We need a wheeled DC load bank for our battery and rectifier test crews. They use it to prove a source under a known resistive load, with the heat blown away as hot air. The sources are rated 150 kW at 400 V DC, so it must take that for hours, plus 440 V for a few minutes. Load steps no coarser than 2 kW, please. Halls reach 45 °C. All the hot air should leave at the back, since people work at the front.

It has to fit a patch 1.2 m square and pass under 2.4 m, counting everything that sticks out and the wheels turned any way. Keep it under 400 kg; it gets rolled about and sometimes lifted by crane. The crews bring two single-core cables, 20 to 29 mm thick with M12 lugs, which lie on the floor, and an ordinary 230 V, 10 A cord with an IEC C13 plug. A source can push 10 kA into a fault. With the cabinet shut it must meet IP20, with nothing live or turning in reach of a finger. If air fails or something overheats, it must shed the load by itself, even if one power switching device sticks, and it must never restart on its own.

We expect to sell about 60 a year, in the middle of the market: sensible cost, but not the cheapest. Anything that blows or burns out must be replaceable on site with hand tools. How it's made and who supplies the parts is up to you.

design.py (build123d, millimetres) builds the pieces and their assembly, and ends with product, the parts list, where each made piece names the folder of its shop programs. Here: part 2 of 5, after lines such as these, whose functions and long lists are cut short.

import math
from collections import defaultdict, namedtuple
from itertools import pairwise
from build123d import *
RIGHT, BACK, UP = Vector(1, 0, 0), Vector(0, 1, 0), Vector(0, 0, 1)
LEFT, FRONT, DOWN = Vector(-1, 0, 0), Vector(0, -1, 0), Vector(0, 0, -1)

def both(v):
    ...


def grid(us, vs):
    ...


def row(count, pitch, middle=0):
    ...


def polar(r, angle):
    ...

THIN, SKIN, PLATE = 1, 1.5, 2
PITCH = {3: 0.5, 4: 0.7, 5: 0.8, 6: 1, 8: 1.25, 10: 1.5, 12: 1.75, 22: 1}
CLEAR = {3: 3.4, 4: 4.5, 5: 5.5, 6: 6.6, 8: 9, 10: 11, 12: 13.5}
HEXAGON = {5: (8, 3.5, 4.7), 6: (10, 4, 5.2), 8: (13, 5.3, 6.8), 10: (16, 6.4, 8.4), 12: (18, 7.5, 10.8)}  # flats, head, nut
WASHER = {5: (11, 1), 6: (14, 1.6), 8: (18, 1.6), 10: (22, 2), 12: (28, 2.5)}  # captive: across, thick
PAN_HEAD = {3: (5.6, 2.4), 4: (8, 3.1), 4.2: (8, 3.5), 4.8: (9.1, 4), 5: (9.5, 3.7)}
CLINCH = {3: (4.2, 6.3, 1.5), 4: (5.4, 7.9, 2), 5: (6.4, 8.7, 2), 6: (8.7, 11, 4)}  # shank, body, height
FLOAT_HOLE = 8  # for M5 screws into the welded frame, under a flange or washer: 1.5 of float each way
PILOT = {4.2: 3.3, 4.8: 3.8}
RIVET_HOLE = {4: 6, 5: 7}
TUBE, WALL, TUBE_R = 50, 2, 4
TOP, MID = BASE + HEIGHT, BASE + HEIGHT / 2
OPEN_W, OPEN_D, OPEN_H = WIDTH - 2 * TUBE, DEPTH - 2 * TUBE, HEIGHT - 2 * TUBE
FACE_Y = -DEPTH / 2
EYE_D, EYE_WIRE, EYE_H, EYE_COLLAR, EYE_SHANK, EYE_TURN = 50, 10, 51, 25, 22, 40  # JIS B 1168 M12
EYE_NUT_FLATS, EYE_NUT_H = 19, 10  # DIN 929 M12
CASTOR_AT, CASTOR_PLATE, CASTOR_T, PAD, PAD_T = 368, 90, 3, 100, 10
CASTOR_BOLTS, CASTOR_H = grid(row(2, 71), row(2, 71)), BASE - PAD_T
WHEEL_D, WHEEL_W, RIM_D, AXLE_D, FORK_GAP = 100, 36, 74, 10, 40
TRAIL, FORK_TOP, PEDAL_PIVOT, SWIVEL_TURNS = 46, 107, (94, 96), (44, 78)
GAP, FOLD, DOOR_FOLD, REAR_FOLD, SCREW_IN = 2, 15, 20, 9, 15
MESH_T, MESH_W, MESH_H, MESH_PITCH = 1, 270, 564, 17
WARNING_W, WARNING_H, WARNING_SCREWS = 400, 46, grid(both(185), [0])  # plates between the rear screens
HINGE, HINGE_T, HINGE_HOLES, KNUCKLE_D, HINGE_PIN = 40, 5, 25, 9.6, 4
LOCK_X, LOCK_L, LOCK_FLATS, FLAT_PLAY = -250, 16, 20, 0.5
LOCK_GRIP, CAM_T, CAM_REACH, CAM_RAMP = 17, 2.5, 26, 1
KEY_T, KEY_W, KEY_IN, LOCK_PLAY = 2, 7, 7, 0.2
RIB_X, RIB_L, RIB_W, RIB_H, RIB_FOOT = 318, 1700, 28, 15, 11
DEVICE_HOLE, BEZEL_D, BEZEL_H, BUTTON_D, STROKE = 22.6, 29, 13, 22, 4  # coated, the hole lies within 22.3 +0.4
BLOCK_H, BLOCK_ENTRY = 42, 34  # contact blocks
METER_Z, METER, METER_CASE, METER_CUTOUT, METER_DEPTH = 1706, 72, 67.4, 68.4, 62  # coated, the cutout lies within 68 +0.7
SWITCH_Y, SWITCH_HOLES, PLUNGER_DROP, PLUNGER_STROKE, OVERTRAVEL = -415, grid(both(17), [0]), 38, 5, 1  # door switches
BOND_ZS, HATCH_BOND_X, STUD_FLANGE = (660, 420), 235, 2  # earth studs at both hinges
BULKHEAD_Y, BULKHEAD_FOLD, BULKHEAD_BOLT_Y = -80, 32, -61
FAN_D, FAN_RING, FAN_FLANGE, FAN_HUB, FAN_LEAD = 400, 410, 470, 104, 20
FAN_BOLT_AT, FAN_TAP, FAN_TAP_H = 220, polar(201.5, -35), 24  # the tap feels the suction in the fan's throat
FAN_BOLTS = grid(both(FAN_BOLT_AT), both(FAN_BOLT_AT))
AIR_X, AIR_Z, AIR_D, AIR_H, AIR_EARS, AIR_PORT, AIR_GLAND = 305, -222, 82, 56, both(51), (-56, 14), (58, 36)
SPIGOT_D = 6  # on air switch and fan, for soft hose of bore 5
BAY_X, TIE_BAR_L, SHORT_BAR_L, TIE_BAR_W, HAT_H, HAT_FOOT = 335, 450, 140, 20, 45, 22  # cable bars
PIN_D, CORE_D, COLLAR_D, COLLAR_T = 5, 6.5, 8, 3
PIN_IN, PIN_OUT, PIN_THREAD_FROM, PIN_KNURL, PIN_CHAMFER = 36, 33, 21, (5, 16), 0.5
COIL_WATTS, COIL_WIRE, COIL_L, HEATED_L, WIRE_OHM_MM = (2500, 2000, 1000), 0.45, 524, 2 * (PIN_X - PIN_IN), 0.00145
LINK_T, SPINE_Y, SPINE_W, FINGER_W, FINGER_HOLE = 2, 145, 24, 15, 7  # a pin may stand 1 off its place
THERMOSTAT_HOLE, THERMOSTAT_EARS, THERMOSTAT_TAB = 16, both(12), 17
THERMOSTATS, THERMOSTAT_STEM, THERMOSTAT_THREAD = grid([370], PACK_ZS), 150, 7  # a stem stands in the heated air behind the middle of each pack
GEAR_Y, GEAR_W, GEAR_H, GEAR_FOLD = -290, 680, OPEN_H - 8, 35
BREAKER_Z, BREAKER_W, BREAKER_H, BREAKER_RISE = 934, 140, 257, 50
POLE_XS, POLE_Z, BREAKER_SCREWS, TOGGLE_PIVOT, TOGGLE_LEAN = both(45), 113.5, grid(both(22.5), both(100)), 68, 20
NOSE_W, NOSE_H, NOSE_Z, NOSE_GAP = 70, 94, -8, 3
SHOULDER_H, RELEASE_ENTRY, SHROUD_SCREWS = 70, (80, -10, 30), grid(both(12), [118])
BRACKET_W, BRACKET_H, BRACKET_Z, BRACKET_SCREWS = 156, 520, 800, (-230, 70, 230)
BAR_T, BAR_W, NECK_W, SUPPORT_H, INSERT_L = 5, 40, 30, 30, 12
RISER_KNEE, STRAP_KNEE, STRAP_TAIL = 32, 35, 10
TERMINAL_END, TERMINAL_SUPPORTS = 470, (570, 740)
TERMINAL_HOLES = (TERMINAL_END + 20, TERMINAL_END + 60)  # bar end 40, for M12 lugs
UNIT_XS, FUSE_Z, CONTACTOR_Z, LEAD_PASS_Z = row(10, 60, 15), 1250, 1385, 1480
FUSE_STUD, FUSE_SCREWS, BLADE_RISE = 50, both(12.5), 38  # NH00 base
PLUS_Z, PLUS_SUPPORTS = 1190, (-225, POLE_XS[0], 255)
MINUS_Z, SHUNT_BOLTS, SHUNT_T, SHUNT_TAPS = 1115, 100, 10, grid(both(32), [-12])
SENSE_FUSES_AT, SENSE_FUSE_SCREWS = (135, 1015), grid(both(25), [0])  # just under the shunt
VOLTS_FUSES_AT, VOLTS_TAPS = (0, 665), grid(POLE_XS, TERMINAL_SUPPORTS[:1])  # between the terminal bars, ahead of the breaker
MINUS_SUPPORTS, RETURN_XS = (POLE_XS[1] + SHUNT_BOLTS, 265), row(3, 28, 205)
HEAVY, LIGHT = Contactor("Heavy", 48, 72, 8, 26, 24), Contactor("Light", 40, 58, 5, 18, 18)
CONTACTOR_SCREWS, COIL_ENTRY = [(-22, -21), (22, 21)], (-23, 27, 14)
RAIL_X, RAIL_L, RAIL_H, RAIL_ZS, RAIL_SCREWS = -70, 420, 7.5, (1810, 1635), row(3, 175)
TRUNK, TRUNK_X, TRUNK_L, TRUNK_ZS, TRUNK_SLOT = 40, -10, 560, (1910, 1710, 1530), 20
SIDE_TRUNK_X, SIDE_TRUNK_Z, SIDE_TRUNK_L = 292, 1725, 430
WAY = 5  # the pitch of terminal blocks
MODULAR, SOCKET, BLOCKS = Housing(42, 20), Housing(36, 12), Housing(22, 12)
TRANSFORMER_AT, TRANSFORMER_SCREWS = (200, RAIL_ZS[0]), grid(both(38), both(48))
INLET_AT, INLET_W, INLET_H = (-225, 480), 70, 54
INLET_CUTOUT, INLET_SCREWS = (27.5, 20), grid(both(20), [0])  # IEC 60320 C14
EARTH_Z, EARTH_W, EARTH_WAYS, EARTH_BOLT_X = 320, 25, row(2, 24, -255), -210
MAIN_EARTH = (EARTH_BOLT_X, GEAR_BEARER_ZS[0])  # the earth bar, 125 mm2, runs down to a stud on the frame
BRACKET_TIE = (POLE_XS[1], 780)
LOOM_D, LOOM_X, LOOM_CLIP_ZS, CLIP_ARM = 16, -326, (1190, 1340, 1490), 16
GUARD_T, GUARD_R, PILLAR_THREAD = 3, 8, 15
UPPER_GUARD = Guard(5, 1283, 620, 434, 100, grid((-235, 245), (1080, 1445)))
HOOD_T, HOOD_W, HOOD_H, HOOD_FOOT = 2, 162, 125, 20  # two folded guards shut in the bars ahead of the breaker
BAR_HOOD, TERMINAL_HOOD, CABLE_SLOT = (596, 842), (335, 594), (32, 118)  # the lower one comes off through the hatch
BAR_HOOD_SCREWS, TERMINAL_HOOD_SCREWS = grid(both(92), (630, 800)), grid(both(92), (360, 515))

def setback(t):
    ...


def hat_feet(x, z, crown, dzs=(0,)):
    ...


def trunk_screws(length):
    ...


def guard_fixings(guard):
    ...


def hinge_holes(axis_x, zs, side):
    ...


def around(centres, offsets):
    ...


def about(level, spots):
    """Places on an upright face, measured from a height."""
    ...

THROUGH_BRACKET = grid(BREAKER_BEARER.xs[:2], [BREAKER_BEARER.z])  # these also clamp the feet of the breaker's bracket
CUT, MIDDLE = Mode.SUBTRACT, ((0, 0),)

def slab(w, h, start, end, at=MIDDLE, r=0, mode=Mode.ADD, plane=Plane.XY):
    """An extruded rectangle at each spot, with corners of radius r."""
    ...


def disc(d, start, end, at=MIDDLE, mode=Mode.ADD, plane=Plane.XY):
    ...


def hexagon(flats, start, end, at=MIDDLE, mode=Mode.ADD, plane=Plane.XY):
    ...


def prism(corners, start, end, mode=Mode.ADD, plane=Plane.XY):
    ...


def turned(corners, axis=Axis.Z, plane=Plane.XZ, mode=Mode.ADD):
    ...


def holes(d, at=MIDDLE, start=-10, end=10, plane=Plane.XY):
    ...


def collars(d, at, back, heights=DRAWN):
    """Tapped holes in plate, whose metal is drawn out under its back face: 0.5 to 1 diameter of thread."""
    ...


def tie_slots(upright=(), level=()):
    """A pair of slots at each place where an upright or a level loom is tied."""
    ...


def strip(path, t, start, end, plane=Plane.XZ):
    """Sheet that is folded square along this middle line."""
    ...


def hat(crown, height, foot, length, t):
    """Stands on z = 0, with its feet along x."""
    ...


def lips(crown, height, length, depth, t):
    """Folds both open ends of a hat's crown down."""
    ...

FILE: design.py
def make_breaker_bracket():
    with BuildPart() as bracket:
        hat(BRACKET_W, BREAKER_RISE, HAT_FOOT, BRACKET_H, PLATE)
        holes(CLEAR[5], [*hat_feet(0, 0, BRACKET_W, BRACKET_SCREWS), *about(BRACKET_Z, BAR_HOOD_SCREWS)])
        holes(FLOAT_HOLE, about(BRACKET_Z, THROUGH_BRACKET))
        tie_slots(level=about(BRACKET_Z, [BRACKET_TIE]))
        collars(5, about(BRACKET_Z, around([(0, BREAKER_Z)], BREAKER_SCREWS) + around([VOLTS_FUSES_AT], SENSE_FUSE_SCREWS)), BREAKER_RISE - PLATE)
        holes(CLEAR[10], about(BRACKET_Z, grid(POLE_XS, TERMINAL_SUPPORTS)), 0, BREAKER_RISE)
    return bracket.part


def make_inlet_bracket():
    """A box that the plate shuts: the inlet's live tabs lie inside, and its wires leave through the plate."""
    with BuildPart() as bracket:
        hat(INLET_W, HAT_H, HAT_FOOT, INLET_H, PLATE)
        lips(INLET_W, HAT_H, INLET_H, HAT_H - 1, PLATE)
        holes(CLEAR[5], hat_feet(0, 0, INLET_W))
        slab(*INLET_CUTOUT, 0, HAT_H, r=2, mode=CUT)  # cut-out for a C14 inlet
        holes(CLINCH[3][0], INLET_SCREWS, 0, HAT_H)
    return bracket.part


def make_terminal_bar():
    pole, shoulder = BREAKER_Z - POLE_Z - TERMINAL_END, BREAKER_Z - BREAKER_H / 2 - TERMINAL_END - 5
    half = [(BAR_W / 2, 0, 2), (BAR_W / 2, shoulder - 10), (NECK_W / 2, shoulder), (NECK_W / 2, pole + NECK_W / 2, 2)]
    with BuildPart() as bar:
        prism([*half, *[(-u, *rest) for u, *rest in reversed(half)]], 0, BAR_T)
        holes(CLEAR[12], about(TERMINAL_END, grid([0], TERMINAL_HOLES)))
        holes(CLEAR[10], [*about(TERMINAL_END, grid([0], TERMINAL_SUPPORTS)), (0, pole)])
    return bar.part


def make_riser(top, drop):
    """From an upper pole of the breaker, at the origin, back and up to a bar."""
    reach, knee = top - BREAKER_Z - POLE_Z, RISER_KNEE
    with BuildPart() as riser:
        strip([(-NECK_W / 2, BAR_T / 2), (knee, BAR_T / 2), (knee, BAR_T / 2 - drop), (reach + BAR_W / 2, BAR_T / 2 - drop)], BAR_T, *both(NECK_W / 2), Plane.YZ)
        holes(CLEAR[10], [(0, 0), (0, reach)], -drop, BAR_T)
    return riser.part


def make_positive_riser():
    return make_riser(PLUS_Z, BREAKER_RISE - BAR_T)


def make_negative_riser():
    return make_riser(MINUS_Z, BREAKER_RISE)


def make_positive_busbar():
    with BuildPart() as bar:
        slab(UNIT_XS[-1] - UNIT_XS[0] + NECK_W, BAR_W, 0, BAR_T, [((UNIT_XS[0] + UNIT_XS[-1]) / 2, 0)], 2)
        holes(CLEAR[8], grid(UNIT_XS, [FUSE_Z - FUSE_STUD - PLUS_Z]))
        holes(CLEAR[10], grid(PLUS_SUPPORTS, [0]))
    return bar.part


def make_negative_busbar():
    with BuildPart() as bar:
        slab(MINUS_SUPPORTS[1] - MINUS_SUPPORTS[0] + BAR_W, BAR_W, 0, BAR_T, [(sum(MINUS_SUPPORTS) / 2, 0)], 2)
        holes(CLEAR[10], grid(MINUS_SUPPORTS, [0]))
        holes(CLEAR[8], grid(RETURN_XS, [0]))
    return bar.part


def make_strap(kind):
    """From a fuse base's upper stud, at the origin, to its contactor."""
    reach, knee, rise = CONTACTOR_Z - kind.pitch / 2 - FUSE_Z - FUSE_STUD, STRAP_KNEE, kind.h - SUPPORT_H
    with BuildPart() as strap:
        strip([(-STRAP_TAIL, LINK_T / 2), (knee, LINK_T / 2), (knee, rise + LINK_T / 2), (reach + kind.stud + 1, rise + LINK_T / 2)], LINK_T, *both(kind.strap / 2), Plane.YZ)
        holes(CLEAR[8])
        holes(CLEAR[kind.stud], [(0, reach)], 0, kind.h)
    return strap.part


def make_heavy_strap():
    return make_strap(HEAVY)


def make_light_strap():
    return make_strap(LIGHT)


def make_earth_bar():
    left, right, drop = EARTH_WAYS[0] - 12, EARTH_BOLT_X + 18, EARTH_Z - MAIN_EARTH[1]
    with BuildPart() as bar:
        slab(right - left, EARTH_W, 0, BAR_T, [((left + right) / 2, 0)], 2)
        slab(EARTH_W, drop + EARTH_W, 0, BAR_T, [(EARTH_BOLT_X, -drop / 2)], 2)
        holes(CLEAR[5], grid(EARTH_WAYS, [0]))
        holes(CLEAR[10], [(EARTH_BOLT_X, 0)])
        holes(CLEAR[12], [(EARTH_BOLT_X, -drop)])
    return bar.part


def make_fuse_guard():
    with BuildPart() as pane:
        slab(UPPER_GUARD.w, UPPER_GUARD.h, 0, GUARD_T, r=GUARD_R)
        holes(CLEAR[5], guard_fixings(UPPER_GUARD))
    return pane.part


def make_bar_guard():
    """Stands on the feet of the breaker's bracket, and reaches over its lower poles."""
    low, high = BAR_HOOD
    with BuildPart() as hood:
        hat(HOOD_W, HOOD_H - PLATE, HOOD_FOOT, high - low, HOOD_T)
        holes(CLEAR[6], about((low + high) / 2, BAR_HOOD_SCREWS))
    return hood.part


def make_terminal_guard():
    """A flap shuts its lower end but for two slots for the cables, 137 from the bars."""
    (low, high), (slot_w, slot_h) = TERMINAL_HOOD, CABLE_SLOT
    half, crown = (high - low) / 2, HOOD_H - HOOD_T / 2
    flap = HOOD_T / 2 - half - setback(HOOD_T)
    with BuildPart() as hood:
        hat(HOOD_W, HOOD_H, HOOD_FOOT, high - low, HOOD_T)
        strip([(HOOD_T - half, crown), (flap, crown), (flap, GAP)], HOOD_T, *both(HOOD_W / 2 - setback(HOOD_T)), Plane.YZ)
        slab(slot_w, 2 * slot_h, half, half + 10, grid(POLE_XS, [0]), 10, CUT, Plane.XZ)
        slab(2 * HOOD_W, 2 * (high - BRACKET_Z + 5) + BRACKET_H, 0, 8, [(0, half)], mode=CUT)  # passes over the feet of the breaker's bracket
        holes(CLEAR[6], about(low + half, TERMINAL_HOOD_SCREWS))
    return hood.part


# ================================================================ bought: fasteners
def shank(d, length):
    turned([(0, 0), (d / 2, 0), (d / 2, 0.5 - length), (d / 2 - 0.5, -length), (0, -length)])


def make_button_screw():
    with BuildPart() as screw:
        turned([(0, 0), (5.9, 0), (5.9, 1), (4.4, 1), (3.4, 2.1, 3), (1.9, 2.75), (0, 2.75)])
        shank(5, 10)
        hexagon(3, 0.8, 3, mode=CUT)
    return screw.part


def make_pan_screw(d, length):
    across, high = PAN_HEAD[d]
    with BuildPart() as screw:
        turned([(0, 0), (across / 2, 0), (across / 2, high, 0.6 * high), (0, high)])
        if d in PILOT:
            turned([(0, 0), (d / 2, 0), (d / 2, 0.8 * d - length), (0.1 * d, -length), (0, -length)])
        else:
            shank(d, length)
        for w, h in ((0.9 * d, 0.2 * d), (0.2 * d, 0.9 * d)):
            slab(w, h, 0.4 * high, high, mode=CUT)
    return screw.part


def make_hinge_screw(length):
    with BuildPart() as screw:
        turned([(0, 0), (5.6, 0), (2.5, -3.1), (0, -3.1)])
        shank(5, length)
        hexagon(3, -2.2, 0, mode=CUT)
    return screw.part


def make_bolt(d, length, washer=False):
    (flats, head, _), under = HEXAGON[d], WASHER[d][1] * washer
    with BuildPart() as bolt:
        hexagon(flats, under, under + head)
        if washer:
            disc(WASHER[d][0], 0, under)
        shank(d, length - under)
    return bolt.part


def make_nut(d, washer=False):
    (flats, _, high), under = HEXAGON[d], WASHER[d][1] * washer
    with BuildPart() as nut:
        hexagon(flats, under, under + high)
        if washer:
            disc(WASHER[d][0], 0, under)
        holes(d, MIDDLE, 0, under + high)
    return nut.part


def make_eye_nut():
    with BuildPart() as nut:
        hexagon(EYE_NUT_FLATS, 0, EYE_NUT_H)
        holes(12, MIDDLE, 0, EYE_NUT_H)
    return nut.part


def make_clinch_nut(d):
    neck, body, high = CLINCH[d]
    with BuildPart() as nut:
        disc(body, 0, high)
        disc(neck, -0.9, 0)
        holes(d)
    return nut.part


def make_rivet_nut(d):
    with BuildPart() as nut:
        disc(RIVET_HOLE[d], -10, 0)  # its knurl and its small sunk head are left off
        disc(RIVET_HOLE[d] + 2, -WALL - 1, -WALL)  # the bulge that setting raises behind the wall
        holes(d)
    return nut.part


def make_terminal_bolt():
    """Pressed into its bar from behind: the ribs of its neck keep it from turning, and the nut draws its head against the bar."""
    with BuildPart() as bolt:
        turned([(0, 0), (11, 0), (11, 5, 1.5), (0, 5)])
        disc(CLEAR[12] + 0.08, 0.5 - BAR_T, 0)  # the ribs are drawn as their mean diameter
        shank(12, 35)
    return bolt.part


def make_earth_stud(d, length):
    with BuildPart() as stud:
        disc(WASHER[d][0], 0, STUD_FLANGE)
        disc(d, STUD_FLANGE, length)
    return stud.part


def make_lifting_eye():
    with BuildPart() as eye:
        with Locations(Plane.XZ.shift_origin((0, 0, EYE_H - EYE_D / 2))):
            Torus((EYE_D - EYE_WIRE) / 2, EYE_WIRE / 2)
        turned([(0, 0), (EYE_COLLAR / 2, 0), (EYE_COLLAR / 2, 3), (9, 8), (0, 8)])
        shank(12, EYE_SHANK)
    return eye.part


def make_grommet(hole, t, blind=False):
    r = hole / 2
    with BuildPart() as grommet:
        turned([(r - 3, 2.5, 1.5), (r + 4, 2.5, 1.5), (r + 4, 0), (r, 0), (r, -t), (r + 1.2, -t), (r - 0.5, -t - 2.5), (r - 3, -t - 2.5, 1.5)])
        if blind:
            disc(hole - 2, -THIN, 0)  # the membrane is cut to suit the cable
    return grommet.part


def make_pillar(length):
    with BuildPart() as pillar:
        hexagon(10, 0, length)
        shank(5, 8)
        holes(5, MIDDLE, length - PILLAR_THREAD, length)
    return pillar.part


def make_tie_mount():
    with BuildPart() as mount:
        slab(25, 18, 0, 2, r=2)
        slab(10, 8, 2, 5)
        slab(5, 8, 2, 3.5, mode=CUT)
    return mount.part


def make_loom_clip(d):
    """The screw is at the origin, and the loom runs along y."""
    eye = [(-CLIP_ARM, d / 2 + SKIN)]
    with BuildPart() as clip:
        slab(CLIP_ARM + 6, 12, 0, PLATE, [(3 - CLIP_ARM / 2, 0)])
        disc(d + 2 * SKIN, -6, 6, eye, plane=Plane.XZ)
        holes(d, eye, plane=Plane.XZ)
        holes(CLEAR[5])
    return clip.part


# ================================================================ bought: castors, standing on z = 0
def castor_plate():
    slab(CASTOR_PLATE, CASTOR_PLATE, CASTOR_H - CASTOR_T, CASTOR_H, r=8)
    holes(CLEAR[8], CASTOR_BOLTS, CASTOR_H - CASTOR_T, CASTOR_H)


def cheeks(corners, trail):
    axle, outside = [(trail, WHEEL_D / 2)], FORK_GAP / 2 + CASTOR_T
    for side in both(1):
        prism(corners, side * FORK_GAP / 2, side * outside, plane=Plane.XZ)
        hexagon(16, side * outside, side * (outside + 6), axle, plane=Plane.XZ)
    disc(AXLE_D, *both(outside + 8), axle, plane=Plane.XZ)


def make_rigid_fork():
    top = CASTOR_H - CASTOR_T
    with BuildPart() as fork:
        castor_plate()
        cheeks([(-42, top), (-13, 35, 12), (13, 35, 12), (42, top)], 0)
    return fork.part


def make_swivel_plate():
    with BuildPart() as plate:
        castor_plate()
        turned([(0, FORK_TOP), (35, FORK_TOP, 4), (35, FORK_TOP + 9, 3), (30, CASTOR_H - CASTOR_T), (0, CASTOR_H - CASTOR_T)])  # ball race
        disc(14, FORK_TOP - CASTOR_T - 0.1, FORK_TOP)  # king pin
        disc(24, FORK_TOP - CASTOR_T - 3, FORK_TOP - CASTOR_T - 0.1)
    return plate.part


def make_swivel_fork():
    (nose, level), under = PEDAL_PIVOT, FORK_TOP - CASTOR_T
    with BuildPart() as fork:
        disc(72, under, FORK_TOP)
        slab(60, FORK_GAP, under, FORK_TOP, [(30, 0)])
        cheeks([(-26, FORK_TOP), (-20, 100), (TRAIL - 22, 68, 20), (TRAIL - 13, 35, 11), (TRAIL + 14, 35, 11), (TRAIL + 15, level - 10, 8),
                (nose + 9, level - 10, 8), (nose + 9, level + 10, 8), (60, FORK_TOP)], TRAIL)
        disc(6, *both(FORK_GAP / 2 + CASTOR_T + 1.5), [PEDAL_PIVOT], plane=Plane.XZ)
    return fork.part


def make_brake_pedal():
    nose, level = PEDAL_PIVOT
    tread = [(64, 118), (64, 123), (92, 130, 10), (128, 126, 3), (130, 112, 3), (122, 112), (118, 118)]
    with BuildPart() as pedal:
        prism([(nose - 14, 120), (nose - 10, level - 9, 4), (nose + 8, level - 12, 4), (124, 114), (120, 120)], *both(FORK_GAP / 2), plane=Plane.XZ)
        prism(tread, *both(FORK_GAP / 2 - 1), plane=Plane.XZ)
        holes(6, [PEDAL_PIVOT], *both(FORK_GAP), Plane.XZ)
    return pedal.part


def make_wheel():
    half = [(AXLE_D / 2 + 0.05, FORK_GAP / 2 - 0.2), (14, FORK_GAP / 2 - 0.2), (16, 7), (RIM_D / 2 - 8, 7), (RIM_D / 2 - 5, WHEEL_W / 2), (RIM_D / 2, WHEEL_W / 2)]
    with BuildPart() as wheel:
        turned([*half, *[(r, -z) for r, z in reversed(half)]])
    return wheel.part


def make_tyre():
    with BuildPart() as tyre:
        turned([(RIM_D / 2, -WHEEL_W / 2), (WHEEL_D / 2, -WHEEL_W / 2, 9), (WHEEL_D / 2, WHEEL_W / 2, 9), (RIM_D / 2, WHEEL_W / 2)])
    return tyre.part


# ================================================================ bought: door furniture and warning plates, on the outer face z = 0
def make_hinge_leaf(side):
    """The fixed leaf (side -1) has the outer knuckles and the pin, the moving one (side 1) the middle knuckle."""
    axis, third = [(0, HINGE_T)], 7
    outer, middle = [(-HINGE / 2, -third), (third, HINGE / 2)], [both(third - 0.1)]
    with BuildPart() as leaf:
        prism([(0, -HINGE / 2), (side * HINGE / 2, -HINGE / 2, 3), (side * HINGE / 2, HINGE / 2, 3), (0, HINGE / 2)], 0, HINGE_T)
        for start, end in ([both(third)] if side < 0 else [(-HINGE, 0.1 - third), (third - 0.1, HINGE)]):
            slab(KNUCKLE_D + 0.8, 2 * HINGE_T, start, end, axis, mode=CUT, plane=Plane.XZ)
        for start, end in (outer if side < 0 else middle):
            disc(KNUCKLE_D, start, end, axis, plane=Plane.XZ)
        disc(HINGE_PIN + 0.1 * (side > 0), *both(third), axis, CUT if side > 0 else Mode.ADD, Plane.XZ)
        with Locations(*[(x, y, HINGE_T) for x, y in hinge_holes(0, [0], side)]):
            CounterSinkHole(CLEAR[5] / 2, 5.6, counter_sink_angle=90)
    return leaf.part


def make_warning_plate():
    with BuildPart() as plate:
        slab(WARNING_W, WARNING_H, 0, MESH_T, r=3)
        holes(CLEAR[4], WARNING_SCREWS)
    return plate.part


def make_lock_body():
    with BuildPart() as body:
        disc(22, -LOCK_L, 0)
        slab(2, 22, -LOCK_L, 0, grid(both(LOCK_FLATS / 2 + 1), [0]), mode=CUT)
        turned([(0, 0), (16, 0), (16, 7, 3), (0, 7)])
        slab(14, 13, 0, 9, [(0, 18.5)], 2)
        with Locations(Location((0, 20, 5), (25, 0, 0))):
            with Locations((0, 14)):
                Cylinder(15, 4)
        holes(16, MIDDLE, -LOCK_L, 7)
    return body.part


def make_lock_barrel():
    with BuildPart() as barrel:
        disc(16, -LOCK_GRIP, 7)
        turned([(0, 7), (10, 7), (10, 10, 1), (0, 10)])
        slab(8, 8, LOCK_PLAY - LOCK_GRIP - CAM_T, -LOCK_GRIP)
        holes(4, MIDDLE, -LOCK_GRIP - CAM_T, -10)
        slab(KEY_T + LOCK_PLAY, KEY_W + LOCK_PLAY, -KEY_IN, 10, mode=CUT)
    return barrel.part


def make_lock_cam():
    with BuildPart() as cam:
        prism([(9, -9, 8), (9, 9, 8), (-CAM_REACH, 9, 3), (-CAM_REACH, -9, 3)], -CAM_T, 0)
        slab(8, 8, -CAM_T, 0, mode=CUT)
        for side in both(1):
            prism([(5 * side, 0), (9 * side, 0), (9 * side, -CAM_RAMP)][::side], -CAM_REACH, -10, CUT, Plane.YZ)  # leads in behind the rim
    return cam.part


def make_cam_screw():
    with BuildPart() as screw:
        disc(12, 0, 1)
        hexagon(7, 1, 3.8)
        shank(4, 8)
    return screw.part


def make_key():
    half = [(KEY_W / 2, -KEY_IN), (KEY_W / 2, 22), (10, 28, 4), (10, 52, 8)]
    with BuildPart() as key:
        prism([*half, *[(-u, *rest) for u, *rest in reversed(half)]], *both(KEY_T / 2), plane=Plane.YZ)
        slab(10, 16, *both(KEY_T / 2), [(0, 39)], 4, CUT, Plane.YZ)
    return key.part


def make_key_tie():
    with BuildPart() as tie:
        slab(4.4, 9.4, 0, 3.6, r=1)
        with Locations(Rot(0, 0, 223)):
            with Locations((58, 0, 1.8)):
                Box(112, 1.4, 3.6)
            with Locations((6, 0, 1.8)):
                Box(6, 5, 6)
        slab(KEY_T, KEY_W, -2, 6, mode=CUT)
    return tie.part


def make_ring_nut():
    with BuildPart() as nut:
        hexagon(26, -SKIN - 5, -SKIN)
        holes(22)
    return nut.part


def make_bezel():
    with BuildPart() as bezel:
        turned([(0, -16), (11, -16), (11, 0), (BEZEL_D / 2, 0), (BEZEL_D / 2, BEZEL_H, 2), (0, BEZEL_H)])
        holes(BUTTON_D, MIDDLE, BEZEL_H - 5 - STROKE, BEZEL_H)
        holes(8, MIDDLE, -16, BEZEL_H)
    return bezel.part


def button_stem():
    """Its collar keeps the button in the bezel and works the contact block."""
    disc(8, -16, BEZEL_H - 5)
    disc(11, -18, -16)


def make_button():
    with BuildPart() as button:
        turned([(0, BEZEL_H - 5), (BUTTON_D / 2 - 0.2, BEZEL_H - 5), (BUTTON_D / 2 - 0.2, BEZEL_H + 0.5, 1), (0, BEZEL_H + 0.5)])
        button_stem()
    return button.part


def make_stop_head():
    neck, under = BUTTON_D / 2 - 0.2, BEZEL_H + STROKE + 1
    with BuildPart() as head:
        turned([(0, BEZEL_H - 5), (neck, BEZEL_H - 5), (neck, under), (20, under, 1), (20, under + 9, 4), (8, under + 12, 20), (0, under + 12)])
        button_stem()
    return head.part


def entries(xs, face, level, d=3.2):
    """Mouths for wires in the face y = face."""
    holes(d, grid(xs, [level]), -face, math.copysign(abs(face) - 3, -face), Plane.XZ)


def make_contact_block():
    with BuildPart() as block:
        disc(30, -17, -SKIN)  # the ring nut turns by itself, and the block clips on behind it
        slab(30, BLOCK_H, -44, -17, r=2)
        holes(22, MIDDLE, -17, 0)
        holes(12, MIDDLE, -19 - STROKE, -17)
        entries(row(4, WAY), -BLOCK_H / 2, -BLOCK_ENTRY)
        holes(4, grid(row(4, WAY), [-14]), -44, -41)
    return block.part


def make_buzzer():
    with BuildPart() as buzzer:
        turned([(0, -16), (11, -16), (11, 0), (BEZEL_D / 2, 0), (BEZEL_D / 2, 17, 3), (0, 17)])
        slab(14, 16, -44, -16)
        holes(2, [*MIDDLE, *(polar(6, angle) for angle in range(0, 360, 60))], 15, 17)
        entries(row(2, WAY), -8, -BLOCK_ENTRY)
    return buzzer.part


def make_meter():
    with BuildPart() as meter:
        slab(METER, METER, 0, 12, r=2)
        chamfer(meter.edges().group_by(Axis.Z)[-1], 1)
        slab(48, 38, 10.5, 12, [(0, 6)], 1, CUT)  # display
        slab(9, 8, 12, 13.5, grid(row(4, 10.5), [-23]), 1)  # keys
        slab(METER_CASE, METER_CASE, -METER_DEPTH, 0)
        slab(60, 16, -METER_DEPTH - 14, -METER_DEPTH, [(0, -20)])
        entries([*row(4, WAY, -15), *row(4, WAY, 15)], -28, -METER_DEPTH - 8)
    return meter.part


def make_meter_clamp():
    with BuildPart() as clamp:
        slab(METER + 4, METER + 4, -SKIN - 10, -SKIN, r=2)
        slab(METER_CASE, METER_CASE, -SKIN - 10, 0, mode=CUT)
    return clamp.part


def make_door_switch():
    """Hangs by its flange; the plunger comes out toward +y."""
    with BuildPart() as switch:
        slab(44, 20, 0, 3, r=3)
        slab(22, 22, 3, PLUNGER_DROP + 10, r=2)
        holes(CLEAR[4], SWITCH_HOLES)
        holes(7.1, [(0, PLUNGER_DROP)], -11, 0, Plane.XZ)
        holes(10.2, [(0, PLUNGER_DROP)], -2 - PLUNGER_STROKE, OVERTRAVEL, Plane.XZ)
        entries(row(2, WAY), -11, 20)
    return switch.part


def make_switch_plunger():
    reach = SWITCH_Y - FACE_Y - SKIN
    with BuildPart() as plunger:
        turned([(0, 0), (5, 0), (5, 2), (3.5, 2), (3.5, reach, 1), (0, reach)])
    return plunger.part


# ================================================================ bought: fans and sensors, on the face z = 0
def make_fan_case():
    with BuildPart() as case:
        slab(FAN_FLANGE, FAN_FLANGE, 0, PLATE, r=15)
        disc(FAN_RING, -95, 0)
        holes(FAN_RING - 2 * SKIN, MIDDLE, -95, PLATE)
        with Locations((0, 0, PLATE + 2)):
            with PolarLocations(FAN_RING / 4 + 4, 4, 45):
                Box(FAN_RING / 2 + 4, 8, 4)  # motor struts
        with BuildSketch(Plane.XZ):
            with Locations(*grid(range(62, FAN_RING // 2 + 1, 11), [PLATE + 4.5])):
                Rectangle(2, 2)  # guard rings, of round wire
        revolve(axis=Axis.Z)
        disc(FAN_HUB, -14, 8)  # stator flange
        disc(20, -80, -14)
        disc(26, -84, -80)
        slab(76, 76, 8, 40, r=8)  # terminal box with the capacitor
        disc(14, 38, 52, [(FAN_LEAD, 26)], plane=Plane.YZ)
        disc(SPIGOT_D, -14, FAN_TAP_H, [FAN_TAP])
        holes(3, [FAN_TAP], -14, FAN_TAP_H)
        holes(CLEAR[6], FAN_BOLTS)
    return case.part


def make_fan_rotor():
    """Five twisted blades on the motor's bell; it turns about -z and blows that way."""
    with BuildPart() as blade:
        for r, chord, pitch in ((FAN_HUB / 2 - 12, 56, 44), (125, 120, 28), (FAN_D / 2, 150, 20)):
            with BuildSketch(Plane.YZ.offset(r)):
                with Locations((0, -50)):
                    Rectangle(chord, SKIN, rotation=-pitch)
        loft()
        disc(FAN_D, -95, 0, mode=Mode.INTERSECT)
    with BuildPart() as rotor:
        turned([(0, -14.1), (FAN_HUB / 2, -14.1), (FAN_HUB / 2, -86, 8), (0, -86)])
        with PolarLocations(0, 5):
            add(blade.part)
        holes(20.1, MIDDLE, -86, 0)
        holes(28, MIDDLE, -86, -79.9)
    return rotor.part


def make_air_switch():
    r = AIR_D / 2
    with BuildPart() as switch:
        slab(16, 2 * AIR_EARS[1] + 14, 0, PLATE, r=5)
        turned([(0, 0), (26, 0), (26, 8), (r, 8), (r, 24, 2), (r - 6, 24), (r - 8, AIR_H, 6), (0, AIR_H)])
        disc(18, AIR_H, AIR_H + 2)  # over the setting knob
        disc(SPIGOT_D, AIR_PORT[0], 0, [(0, AIR_PORT[1])], plane=Plane.YZ)  # the low side; the high side is open to the intake bay
        hexagon(17, 0, AIR_GLAND[0] - 8, [(0, AIR_GLAND[1])], plane=Plane.YZ)
        disc(13, 0, AIR_GLAND[0], [(0, AIR_GLAND[1])], plane=Plane.YZ)
        holes(CLEAR[4], grid([0], AIR_EARS))
    return switch.part


def thermostat_head(start):
    disc(15.5, start, 12)
    slab(4.8, 0.8, 12, THERMOSTAT_TAB + 3, grid([0], both(5)))


def make_bay_thermostat():
    with BuildPart() as thermostat:
        slab(31, 8, 0, 0.5, r=3)
        disc(19, 0, 0.5)
        thermostat_head(-PLATE)
        holes(CLEAR[3], grid(THERMOSTAT_EARS, [0]))
    return thermostat.part

def make_duct_thermostat():
    with BuildPart() as thermostat:
        hexagon(17, 0, 4)
        thermostat_head(4)
        shank(8, THERMOSTAT_THREAD)
        disc(6, -THERMOSTAT_STEM, 0)
    return thermostat.part


# ================================================================ bought: switchgear, on the face z = 0
def make_breaker():
    face, (x, y, z) = GEAR_Y - BREAKER_RISE - FACE_Y + 2, RELEASE_ENTRY
    with BuildPart() as breaker:
        slab(BREAKER_W, BREAKER_H, 0, SHOULDER_H, r=3)
        slab(BREAKER_W, 176, SHOULDER_H, 100, r=3)
        slab(NOSE_W, NOSE_H, 100, face, [(0, NOSE_Z)], 2)
        chamfer(breaker.edges().group_by(Axis.Z)[-1], 1.5)
        slab(20, 16, z - 8, z + 8, [(x - 10, y)])  # terminals of the undervoltage release
        holes(3.2, grid(row(2, WAY, y), [z]), x - 3, x, Plane.YZ)
        holes(4, SHROUD_SCREWS, SHOULDER_H - 10, SHOULDER_H)
        slab(32, 34, SUPPORT_H, SHOULDER_H, grid(POLE_XS, both(POLE_Z)), mode=CUT)
        holes(10, grid(POLE_XS, both(POLE_Z)), SUPPORT_H - 20, SUPPORT_H)
        holes(CLEAR[5], BREAKER_SCREWS, 0, 14)
        holes(11, BREAKER_SCREWS, 14, SHOULDER_H)
        slab(30, 54, 95, face, mode=CUT)
        holes(85, [(0, TOGGLE_PIVOT)], -15, 15, Plane.YZ)
        disc(8, -15, 15, [(0, TOGGLE_PIVOT)], plane=Plane.YZ)
    return breaker.part


def make_pole_shroud():
    """Lies on the breaker's upper shoulder, and closes down to the fuse guard."""
    with BuildPart() as shroud:
        slab(BREAKER_W, 70, 0, PLATE, [(0, 124)])
        slab(BREAKER_W, 30, -16, 0, [(0, 144)])
        slab(BREAKER_W - 2 * PLATE, 30, -16, 0, [(0, 144 - PLATE)], mode=CUT)
        holes(CLEAR[4], SHROUD_SCREWS)
    return shroud.part


def make_breaker_toggle():
    with BuildPart() as toggle:
        disc(84, -14.9, 14.9, plane=Plane.YZ)
        prism([(-7, 38), (7, 38), (5, 82, 2), (-5, 82, 2)], -10, 10, plane=Plane.YZ)
        holes(8, MIDDLE, -15, 15, Plane.YZ)
    return toggle.part


def make_bar_support():
    with BuildPart() as support:
        disc(22, 0, SUPPORT_H)
        hexagon(24, 8, SUPPORT_H - 8)
        holes(10, MIDDLE, 0, INSERT_L)
        holes(10, MIDDLE, SUPPORT_H - INSERT_L, SUPPORT_H)
    return support.part


def make_shunt():
    ends = grid(both(SHUNT_BOLTS / 2), [0])
    with BuildPart() as shunt:
        slab(40, BAR_W, 0, SHUNT_T, grid(both(SHUNT_BOLTS / 2 - 5), [0]))
        slab(SHUNT_BOLTS - 50, 1.5, 2, SHUNT_T - 1, grid([0], row(5, 8)))  # manganin blades
        holes(CLEAR[10], ends)
        holes(4, SHUNT_TAPS)
    return shunt.part


def make_fuse_base():
    """NH00: clips 56.5 apart inside, M8 studs at 100, fixing holes at 25."""
    studs, clips = grid([0], both(FUSE_STUD)), grid([0], both(33.25))
    with BuildPart() as base:
        slab(30, 120, 0, 14, r=2)
        slab(30, 32, 14, SUPPORT_H, grid([0], both(44)), 2)
        slab(10, 10, SUPPORT_H, BLADE_RISE + 15, clips)
        slab(6, 10, BLADE_RISE, BLADE_RISE + 15, clips, mode=CUT)
        disc(8, SUPPORT_H, SUPPORT_H + 17, studs)
        holes(7.5, grid([0], FUSE_SCREWS), 0, 14)
    return base.part


def make_fuse():
    """NH00: 78.5 over blades of 6 x 15, grip lugs 45 apart."""
    lugs = grid([0], both(23.5))
    with BuildPart() as fuse:
        slab(29, 49, -13, 29, r=2)
        slab(6, 78.5, 0, 15)
        slab(6, 2, 29, 35, lugs)
        slab(14, 2, 35, 45, lugs)
    return fuse.part


def make_contactor(kind):
    x, y, z = COIL_ENTRY
    with BuildPart() as contactor:
        slab(56, 2 * y, 0, 4, r=4)
        turned([(0, 4), (kind.d / 2, 4), (kind.d / 2, kind.h, 1.5), (0, kind.h)])
        slab(kind.d - 10, 2, kind.h, kind.h + 10)  # barrier between the poles
        disc(kind.stud, kind.h, kind.h + 2 * kind.stud, grid([0], both(kind.pitch / 2)))
        slab(12, 10, 0, z + 6, [(x, y - 5)])
        entries(row(2, WAY, x), y, z)
        holes(CLEAR[4], CONTACTOR_SCREWS)
    return contactor.part


def make_din_rail():
    """DIN rail 35 x 7.5, with slots of 5.3 x 15 at 25."""
    half = [(13.5, 0), (13.5, RAIL_H - 1), (17.5, RAIL_H - 1), (17.5, RAIL_H), (12.5, RAIL_H), (12.5, 1)]
    with BuildPart() as rail:
        prism([*half, *[(-u, v) for u, v in reversed(half)]], *both(RAIL_L / 2), plane=Plane.YZ)
        with BuildSketch():
            with GridLocations(25, 1, 15, 1):
                SlotOverall(15, 5.3)
        extrude(amount=1, mode=CUT)
    return rail.part


def rail_body(width, side):
    """side: half the outline over the rail. DIN foot: a recess of 35.3, whose hooks reach behind the lips."""
    half = [(17.65, 0), (17.65, -1.2), (16, -1.2), (16, -4), (side[0][0], -4), *side]
    prism([*half, *[(-u, v) for u, v in reversed(half)]], *both(width / 2), plane=Plane.YZ)


def terminals(xs, housing, shoulder, d):
    for face in both(housing.half):
        entries(xs, face, housing.entry, d)
    holes(d, grid(xs, both(housing.half - 8)), shoulder - 4, shoulder)


def make_module(poles, ways, lever):
    """A modular device of 18 a pole; lever: how far its handle or its fuse carriers' grips stand out."""
    with BuildPart() as module:
        rail_body(18 * poles - 0.5, [(MODULAR.half, 44), (22.5, 44), (22.5, 60)])
        terminals(row(ways, 18 * poles / ways), MODULAR, 44, min(6, 12 * poles / ways))
        slab(12, 8, 60, 60 + lever, grid(row(poles, 18), [8]), 1)
    return module.part


def make_meter_fuse_holder():
    with BuildPart() as holder:
        slab(62, 14, 0, PLATE, r=3)
        slab(36, 2 * MODULAR.half, 0, 44)
        slab(36, 45, 44, 60)
        terminals(row(2, 18), MODULAR, 44, 6)
        slab(12, 8, 60, 65, grid(row(2, 18), [8]), 1)
        holes(CLEAR[5], SENSE_FUSE_SCREWS)
    return holder.part


def make_relay():
    with BuildPart() as relay:
        rail_body(29.5, [(SOCKET.half, 22)])
        terminals(row(4, 6.5), SOCKET, 22, 4)
        slab(21.5, 28, 22, 58, r=1.5)
    return relay.part


def make_terminal_blocks(ways):
    with BuildPart() as blocks:
        rail_body(WAY * ways, [(BLOCKS.half, 28), (9, 28), (9, 36)])  # a row of single blocks
        terminals(row(ways, WAY), BLOCKS, 28, 3.2)
        slab(0.4, 18, 35, 36, grid(row(ways - 1, WAY), [0]), mode=CUT)
    return blocks.part


def make_end_stop():
    with BuildPart() as stop:
        rail_body(8, [(BLOCKS.half, 18), (10, 28)])
    return stop.part


def make_transformer():
    with BuildPart() as transformer:
        slab(96, 110, 0, PLATE, r=4)
        slab(60, 2 * MODULAR.half, PLATE, 36, r=2)  # terminals and rectifier
        slab(96, 80, 36, 72)  # core
        slab(62, 46, 72, 90, r=10)  # winding
        holes(CLEAR[5], TRANSFORMER_SCREWS)
        for face in both(MODULAR.half):
            entries(row(3, 6.5), face, RAIL_H + MODULAR.entry, 4)
    return transformer.part


def make_trunking(length, slots, branches=()):
    """Runs along x. Its fingers are broken out where another duct meets it."""
    with BuildPart() as duct:
        slab(length, TRUNK, 0, TRUNK)
        slab(length, TRUNK - 3, PLATE, TRUNK, mode=CUT)
        slab(10, TRUNK, 8, TRUNK, grid(slots, [0]), mode=CUT)
        if branches:
            slab(30, 4, 8, TRUNK, grid(branches, [TRUNK / 2]), mode=CUT)
        holes(CLEAR[5], grid(trunk_screws(length), [0]))
    return duct.part


def make_trunking_cover(length):
    with BuildPart() as cover:
        slab(length, TRUNK + 2, TRUNK - 4, TRUNK + SKIN)
        slab(length, TRUNK, 0, TRUNK, mode=CUT)
    return cover.part


def make_inlet():
    """IEC 60320 C14."""
    pins = [(-7, -2), (0, 2), (7, -2)]
    with BuildPart() as inlet:
        slab(50, 23, 0, 3, r=5)
        slab(27, 19.5, -17, 0, r=2)
        prism([(-12.2, -8.2), (12.2, -8.2), (12.2, 3.5), (7.5, 8.2), (-7.5, 8.2), (-12.2, 3.5)], -14, 3, CUT)
        slab(2, 4, -14, 0, pins)
        slab(0.8, 4.8, -25, -17, grid(row(3, 7), [0]))
        holes(CLEAR[3], INLET_SCREWS)
    return inlet.part


# ================================================================ parts list
BLACK, GREEN, ZINC, STAINLESS, DARK = "#1c1c1e paint", "#00c000 paint", "zinc steel", "stainless steel", "black plastic"
FUSE_AMPS = {50: 160, 30: 100, 20: 63, 10: 32, 5: 16, 2: 6, 1: 4}
PIECES = {}


def made(material, finish, *names, **more):
    PIECES.update({name: {"folder": name.lower().replace(" ", "_"), "material": material, "finish": finish, **more} for name in names})


def standard(size, *names, finish=ZINC):
    PIECES.update({name: {"bought": size, "finish": finish} for name in names})


def bought(name, sold_as, material, finish, grams, *threads, **more):
    PIECES[name] = {"bought": sold_as, "material": material, "finish": finish, "grams": grams, **({"threads": sum(threads, [])} if threads else {}), **more}


def male(d, start, end, at=MIDDLE):
    return [{"male": True, "d": d, "pitch": PITCH[d], "from": [x, y, start], "to": [x, y, end]} for x, y in at]


def female(d, start, end, at=MIDDLE):
    return [{**thread, "male": False} for thread in male(d, start, end, at)]


made("mild steel S235", BLACK, "Hinge post", "Post", "Rear post", "Cross sill", "Head rail", "Cross rail", "Side sill", "Side rail", "Rear bearer", "Plate bearer",
     "Breaker bearer", "Fuse bearer", "Upright", "Baffle", "Post cap", "Castor pad", "Panel clip", "Ledge")
made("steel DC01", GREEN, "Side panel", "Intake mesh", "Rear panel", "Roof", "Door", "Door rib", "Hatch rim", "Lock rim", "Switch bracket", "Hatch", "Bulkhead", "Fan rail", "Bay bar")
made("steel DC01", BLACK, "Floor")
made("galvanised steel DX51D", ZINC, "Right runner", "Left runner", "Heat shield", "Switchgear plate", "Breaker bracket", "Inlet bracket", "Tie bar", "Short tie bar", "Cleat bar", "Shim")
made("stainless steel 430", STAINLESS, "Flange plate", "Guide plate", "Fine guide plate", "Cassette lid")
made("steel DC01", "nickel", "Fin pack", "Fine fin pack")
made("stainless steel 304", STAINLESS, "Exhaust screen", "Pack flange", "Fine pack flange")
made("stainless steel 304", STAINLESS, "Sheath", set=True)
made("stainless steel 304", STAINLESS, "Terminal pin", threads=male(PIN_D, PIN_THREAD_FROM, PIN_OUT))
made("kanthal FeCrAl", "steel", *(f"Coil {watts} W" for watts in COIL_WATTS))
made("quartz sand", "white ceramic", "Packing")
made("ceramic steatite", "white ceramic", "End bush")
made("copper ETP", "nickel", "Link 50 kW", "Fine common link", "Link 30 kW", "Link 20 kW", "Link 10 kW", "Link 5 kW")
made("copper ETP", "tin", "Terminal bar", "Positive riser", "Negative riser", "Positive busbar", "Negative busbar", "Heavy strap", "Light strap", "Earth bar")
made("PC V0", "clear", "Fuse guard", "Terminal guard", "Bar guard")
made("acetal (POM)", DARK, "Cable cleat")

for name in ("Panel screw", "Floor screw", "Door screw", "Shield screw"):
    bought(name, "button head socket screw M5x10 with flange", "steel", ZINC, 2, male(5, 0, -10))
# Machine screws without a washer that stay inside the cabinet are set with threadlocker; those of the guards and the shroud go in dry, at 0.5 N m
standard("ISO7045 M3x6", "Thermostat screw")
standard("ISO7045 M3x8", "Inlet screw")
standard("ISO7045 M4x8", "Contactor screw", "Sense screw", "Shroud screw")
standard("ISO7045 M4x12", "Switch screw")
standard("ISO7045 M5x10", "Foot screw", "Clip screw")
standard("ISO7045 M5x12", "Lead bar screw", "Hood screw")
standard("ISO7045 M5x16", "Guard screw")
standard("ISO7045 M5x20", "Breaker screw", "Fuse base screw")
standard("TAPPING 4.2x9.5", "Air switch screw", "Screen screw")
standard("TAPPING 4.8x9.5", "Rib screw")
standard("ISO4017 M6x16", "Link bolt", finish=STAINLESS)
standard("ISO4017 M8x20", "Return bolt")
standard("ISO4017 M10x12", "Support bolt")
standard("ISO4017 M10x40", "Earth bolt", finish=STAINLESS)
standard("CLINCH M3", "Inlet nut")
standard("CLINCH M4", "Switch nut")
standard("CLINCH M5", "Hinge nut", "Runner nut")
standard("CLINCH M6", "Fan nut", "Cleat nut")
standard("ISO10642 M5x16", "Hinge screw", finish="blackened steel")
standard("ISO10642 M5x10", "Short hinge screw", finish="blackened steel")

WASHER_BOLTS = {"Castor bolt": (8, 14), "Fan bolt": (6, 16), "Bar bolt": (10, 18), "Joint bolt": (10, 22), "Shunt bolt": (10, 28), "Earth screw": (5, 16),
                "Bulkhead bolt": (5, 10), "Runner screw": (5, 12), "Cassette screw": (5, 12), "Plate screw": (5, 12), "Pack screw": (5, 10),
                "Bond screw": (6, 12), "Cleat screw": (6, 70)}
WASHER_NUTS = {"Light contactor nut": 5, "Lead bar nut": 5, "Element nut": PIN_D, "Link nut": 6, "Earth stud nut": 6,
               "Return nut": 8, "Fuse nut": 8, "Heavy contactor nut": 8, "Earth nut": 10, "Terminal nut": 12}
EARTHING = ("Earth screw", "Earth nut", "Earth stud nut", "Bulkhead bolt", "Cassette screw", "Plate screw", "Bond screw")
RUSTPROOF = ("Pack screw", "Bond screw", "Element nut", "Link nut", "Earth stud nut", "Earth nut")


def locked(name, sold_as, grams, thread):
    metal = ("stainless steel 304", STAINLESS) if name in RUSTPROOF else ("steel", ZINC)
    bought(name, f"{sold_as} with captive {'toothed' if name in EARTHING else 'conical'} washer", *metal, round(grams), thread)


for name, (d, length) in WASHER_BOLTS.items():
    locked(name, f"hexagon screw M{d}x{length}", d * d * (length + 2.5 * d) / 170, male(d, 0, WASHER[d][1] - length))
for name, d in WASHER_NUTS.items():
    locked(name, f"hexagon nut M{d}", d ** 3 / 78, female(d, 0, WASHER[d][1] + HEXAGON[d][2]))
bought("Cam screw", "hexagon screw M4x8 with serrated flange", "steel", ZINC, 2, male(4, 0, -8))
bought("Rivet nut", "blind rivet nut M5 with flush head", "steel", ZINC, 2, female(5, -3, -10), set=True)
bought("Small rivet nut", "blind rivet nut M4 with flush head", "steel", ZINC, 1, female(4, -3, -10), set=True)
bought("Eye nut", "hexagon weld nut M12", "mild steel S235", "steel", 14, female(12, 0, EYE_NUT_H))
bought("Earth stud", "earthing weld stud M6 x 14 with flange", "mild steel S235", "steel", 5, male(6, STUD_FLANGE, 14))
bought("Main earth stud", "earthing weld stud M10 x 22 with flange", "mild steel S235", "steel", 18, male(10, STUD_FLANGE, 22))
bought("Terminal bolt", "press-in bolt M12x35 with knurled neck", "steel", ZINC, 45, male(12, -BAR_T, -35))
bought("Lifting eye", "forged lifting eye bolt M12, 220 kg", "steel", ZINC, 115, male(12, 0, -EYE_SHANK))  # all four carry, under a spreader
for kind, castor in (("Rigid", "rigid castor 100 x 36, 200 kg"), ("Swivel", "swivel castor 100 x 36 with brake, 200 kg")):
    bought(f"{kind} fork", castor, "steel", ZINC, 440)
    bought(f"{kind} wheel", castor, "PA6", "#8c8ca0 plastic", 165)
    bought(f"{kind} tyre", castor, "polyurethane", "#2a0c10 plastic", 130)
bought("Swivel plate", castor, "steel", ZINC, 330)
bought("Brake pedal", castor, "PA6-GF30", DARK, 60)
bought("Grommet", "open grommet for hole 60, sheet 1.5", "silicone", "black rubber", 12)
bought("Floor grommet", "membrane grommet for hole 60, sheet 1.2", "rubber EPDM", "black rubber", 14)
bought("Plate grommet", "open grommet for hole 60, sheet 2", "rubber EPDM", "black rubber", 12)
bought("Lead grommet", "open grommet for hole 28, sheet 2", "silicone", "black rubber", 5)
bought("Door loom clip", "cable clip, P shape, for 16 mm", "PA6", DARK, 3)
bought("Cord clip", "cable clip, P shape, for 7 mm", "PA6", DARK, 2)
bought("Tie mount", "self-adhesive cable tie mount 18 x 25", "PA6", "white plastic", 2)
bought("Hinge fixed leaf", "die-cast butt hinge 40 x 40", "zinc", "black paint", 28)
bought("Hinge moving leaf", "die-cast butt hinge 40 x 40", "zinc", "black paint", 25)
bought("Lock body", "quarter-turn cam lock 22 with dust cap", "zinc", "black paint", 70, male(22, 0, -LOCK_L))
bought("Lock barrel", "quarter-turn cam lock 22 with dust cap", "zinc", "chrome", 35, female(4, LOCK_PLAY - LOCK_GRIP - CAM_T, -10))
bought("Lock cam", "lock cam 26, square 8", "steel", ZINC, 10)
bought("Key", "key of the cam lock", "steel", "blackened steel", 9)
bought("Key tie", "cable tie 3.6 x 140", "PA6", "white plastic", 1, flexible=True)
bought("Ring nut", "ring nut M22x1", "steel", ZINC, 9, female(22, -SKIN, -SKIN - 5))
bought("Button bezel", "latching push button 22 mm", "aluminium", "chrome", 20, male(22, 0, -16))
bought("Step button", "latching push button 22 mm", "PC", "#5a0812 plastic", 3)
bought("Start button", "latching push button 22 mm", "PC", "#06381c plastic", 3)
bought("Stop bezel", "emergency stop button 22 mm, head 40, twist to release", "aluminium", "chrome", 20, male(22, 0, -16))
bought("Stop head", "emergency stop button 22 mm, head 40, twist to release", "PC", "#e01414 plastic", 15)
bought("Contact block", "contact block 1 NO + 1 NC, 24 V 6 A, with ring nut", "PA6-GF30 V0", DARK, 30, female(22, -SKIN, -17))
bought("Buzzer", "flashing buzzer 22 mm 24 V 0.5 W", "PC", "#300a10 plastic", 25, male(22, 0, -16))
bought("Meter", "digital DC panel meter 72 x 72, class 0.5, separately isolated inputs 500 V and 75 mV, high and low limit contact 3 A, supply 24 V 3 W", "ABS V0", "#22282c plastic", 230)
bought("Meter clamp", "mounting clip for meter 72", "PA6", DARK, 12)
bought("Door switch", "plunger door switch 24 V 6 A", "PA6-GF30 V0", DARK, 28)
bought("Switch plunger", "plunger door switch 24 V 6 A", "acetal (POM)", "white plastic", 2)
bought("Warning plate", "printed warning plate 400 x 46 x 1: hot surface and hot air, fence off the space behind until cool", "aluminium", "#f0b400 paint", 50)
for name, grams in (("Fan case", 4400), ("Fan rotor", 2400)):
    bought(name, "axial fan 400 mm with external-rotor motor 230 V 180 W 1380 rpm, wall ring with pressure tap, and guard", "steel", "black paint", grams)
bought("Air switch", "differential air pressure switch 20 to 200 Pa, 250 V 1.5 A", "PC", "#d8dcd8 plastic", 130)
bought("Duct thermostat", "screw-in thermostat M8 with stem 6 x 150 and ceramic head, opens at 180 C, 250 V 10 A", "stainless steel 304", STAINLESS, 35, male(8, 0, -THERMOSTAT_THREAD))
bought("Bay thermostat", "disc thermostat, opens at 65 C, 250 V 10 A", "bakelite", DARK, 5)
bought("Breaker", "moulded-case DC breaker, 2 poles, 500 V 500 A 20 kA, with undervoltage release 24 V 4 W with suppressor", "BMC", "#dcdcd8 plastic", 5000,
       female(10, SUPPORT_H, SUPPORT_H - 20, grid(POLE_XS, both(POLE_Z))), female(4, SHOULDER_H, SHOULDER_H - 10, SHROUD_SCREWS))
bought("Pole shroud", "insulating shroud 140 wide for a moulded case's poles", "PC V0", "grey plastic", 30)
bought("Breaker toggle", PIECES["Breaker"]["bought"], "PA6-GF30 V0", DARK, 45)
bought("Bar support", "standoff insulator 28 x 30, inserts M10, 1000 V", "BMC", "#a02018 plastic", 45, female(10, 0, INSERT_L), female(10, SUPPORT_H, SUPPORT_H - INSERT_L))
bought("Shunt", "manganin shunt 500 A 75 mV", "brass", "brass", 260, female(4, SHUNT_T, 0, SHUNT_TAPS))
bought("Fuse base", "NH00 fuse base 160 A, spring clip contacts", "BMC", "#d0d0c8 plastic", 140, male(8, SUPPORT_H, SUPPORT_H + 17, grid([0], both(FUSE_STUD))))
for amps in FUSE_AMPS.values():
    bought(f"Fuse {amps} A", f"NH00 fuse link {amps} A 500 V DC 25 kA", "ceramic", "white ceramic", 150)
for kind, amps, grams in ((HEAVY, 200, 430), (LIGHT, 100, 190)):
    bought(f"{kind.name} contactor", f"sealed DC contactor 750 V {amps} A, coil 24 V 4 W with suppressor", "PA6-GF30 V0", DARK, grams,
           male(kind.stud, kind.h, kind.h + 2 * kind.stud, grid([0], both(kind.pitch / 2))))
bought("Short pillar", f"insulating spacer M5 x {UPPER_GUARD.rise}, male-female", "PA6-GF30 V0", DARK, 16, male(5, 0, -8), female(5, UPPER_GUARD.rise, UPPER_GUARD.rise - PILLAR_THREAD))
bought("DIN rail", "DIN rail 35 x 7.5 x 420, slotted", "steel", ZINC, 145)
bought("Terminal strip", "terminal blocks 28 x 2.5 mm2, one of them earthed, with bridges, with rail clip", "PA6 V0", "grey plastic", 190)
bought("Supply terminals", "terminal blocks 4 x 2.5 mm2, two of them earthed, with rail clip", "PA6 V0", "grey plastic", 36)
bought("Field terminals", "terminal blocks 16 x 2.5 mm2, three of them earthed, with bridges and rail clip", "PA6 V0", "grey plastic", 135)
bought("End stop", "end clip for DIN rail", "PA6 V0", "grey plastic", 12)
bought("Auxiliary breaker", "miniature circuit breaker, 2 poles, 230 V 6 A, with rail clip", "PA6 V0", "white plastic", 200)
bought("Fan contactor", "modular contactor 2 NO 230 V 25 A, coil 24 V 3 W with suppressor, with rail clip", "PA6 V0", "white plastic", 220)
bought("Permit contactor", "contactor relay 1 NO + 1 NC, force-guided, 6 A DC-13, coil 24 V 3 W with suppressor, with rail clip", "PA6 V0", "white plastic", 220)
bought("Fuse holder", "fuse holder with fuse 10x38, with rail clip", "PA6 V0", "light grey plastic", 65)
bought("Meter fuse holder", "fuse holder, 2 poles, with fuses 10x38 1 A 600 V DC 20 kA", "PA6 V0", "light grey plastic", 130)
bought("Run-on timer", "off-delay timer relay 1 changeover 8 A, 24 V 1 W, set to 5 minutes, with rail clip", "PA6 V0", "white plastic", 70)
bought("Relay", "relay 2 changeover 5 A, coil 24 V 1 W with diode, in socket with rail clip", "PA6 V0", "#30407a plastic", 90)
bought("Transformer", "isolating transformer with rectifier, 230 V to 24 V DC 100 W", "steel", "dark grey paint", 2700)
for name, length in (("Trunking", TRUNK_L), ("Side trunking", SIDE_TRUNK_L)):
    bought(name, f"slotted wiring duct 40 x 40 x {length}", "PVC", "grey plastic", length // 4)
    bought(f"{name} cover", f"clip-on duct cover 40 x {length}", "PVC", "grey plastic", length // 10)
bought("Inlet", "appliance inlet IEC C14 250 V 10 A", "PA6 V0", DARK, 14)

# ================================================================ placing, joining and the order of assembly
AT, JOINS = defaultdict(list), []


def spot(at, way=UP, x_dir=None):
    """z points along the way; on upright faces y points up, unless x is given."""
    return Plane(tuple(at), x_dir or (RIGHT if way.Z else UP.cross(way)), way).location


def facing(way, level, spots, x_dir=None):
    """Places on a plane square to an axis, at that coordinate; the spots give the other two."""
    k = [bool(v) for v in way].index(True)
    return [spot((*uv[:k], level, *uv[k:]), way, x_dir) for uv in spots]


def on_plate(spots, rise=0, way=FRONT, x_dir=None):
    return facing(way, GEAR_Y - rise, spots, x_dir)


def on_door(spots, rise=0, way=FRONT, x_dir=None):
    return facing(way, FACE_Y - rise, spots, x_dir)


def on_bulkhead(spots, rise=0, way=FRONT, x_dir=None):
    return facing(way, BULKHEAD_Y - rise, spots, x_dir)


def put(piece, places, join=None, *hosts):
    """Places copies, joins each to the hosts, and gives their names."""
    names = []
    for place in places if isinstance(places, list) else [places]:
        AT[piece].append(place)
        names.append(f"{piece}-{len(AT[piece])}")
        JOINS.extend([names[-1], host, join] for host in hosts)
    return names


def step(way, *copies, travel=40, **how):
    return {"put": sum(copies, []), **({"from": way, "travel": travel} if way else {}), **how}


def built_aside(name, steps, way=None, **how):
    return [{"group": name, "steps": list(steps)}, step(way, [f"@{name}"], **how)]


def copies_in(steps):
    return [name for each in steps for name in (copies_in(each["steps"]) if "group" in each else each["put"]) if name[0] != "@"]


def outward(x):
    return RIGHT if x > 0 else LEFT


# ---------------------------------------------------------------- frame and castors
POST_STUD = Vector(-OPEN_W / 2, -413, BOND_ZS[0])
DOOR_STUDS = [Vector(-RIB_X, FACE_Y + SKIN + RIB_H, BOND_ZS[1]), *(Vector(HATCH_BOND_X, FACE_Y + SKIN, z) for z in BOND_ZS)]
SIDES = [(RIGHT, "Post-1", 1), (LEFT, "Hinge post-1", 2)]  # the way out, the front post, and the number of the side's other members
SWIVELS = [Location((CASTOR_AT, y, 0), (0, 0, turn)) for y, turn in zip(both(CASTOR_AT), SWIVEL_TURNS)]


def clips(way, face, across, half, zs, posts, sill, rail):
    """The clips round an upright opening."""
    middle = way * face + UP * MID
    edges = [*((middle + across * side * half + UP * z, across * -side, post) for side, post in zip(both(1), posts) for z in zs),
             (middle + DOWN * OPEN_H / 2, UP, sill), (middle + UP * OPEN_H / 2, DOWN, rail)]
    return step(way, *(put("Panel clip", spot(at, way, inward), "weld", host) for at, inward, host in edges), travel=60)
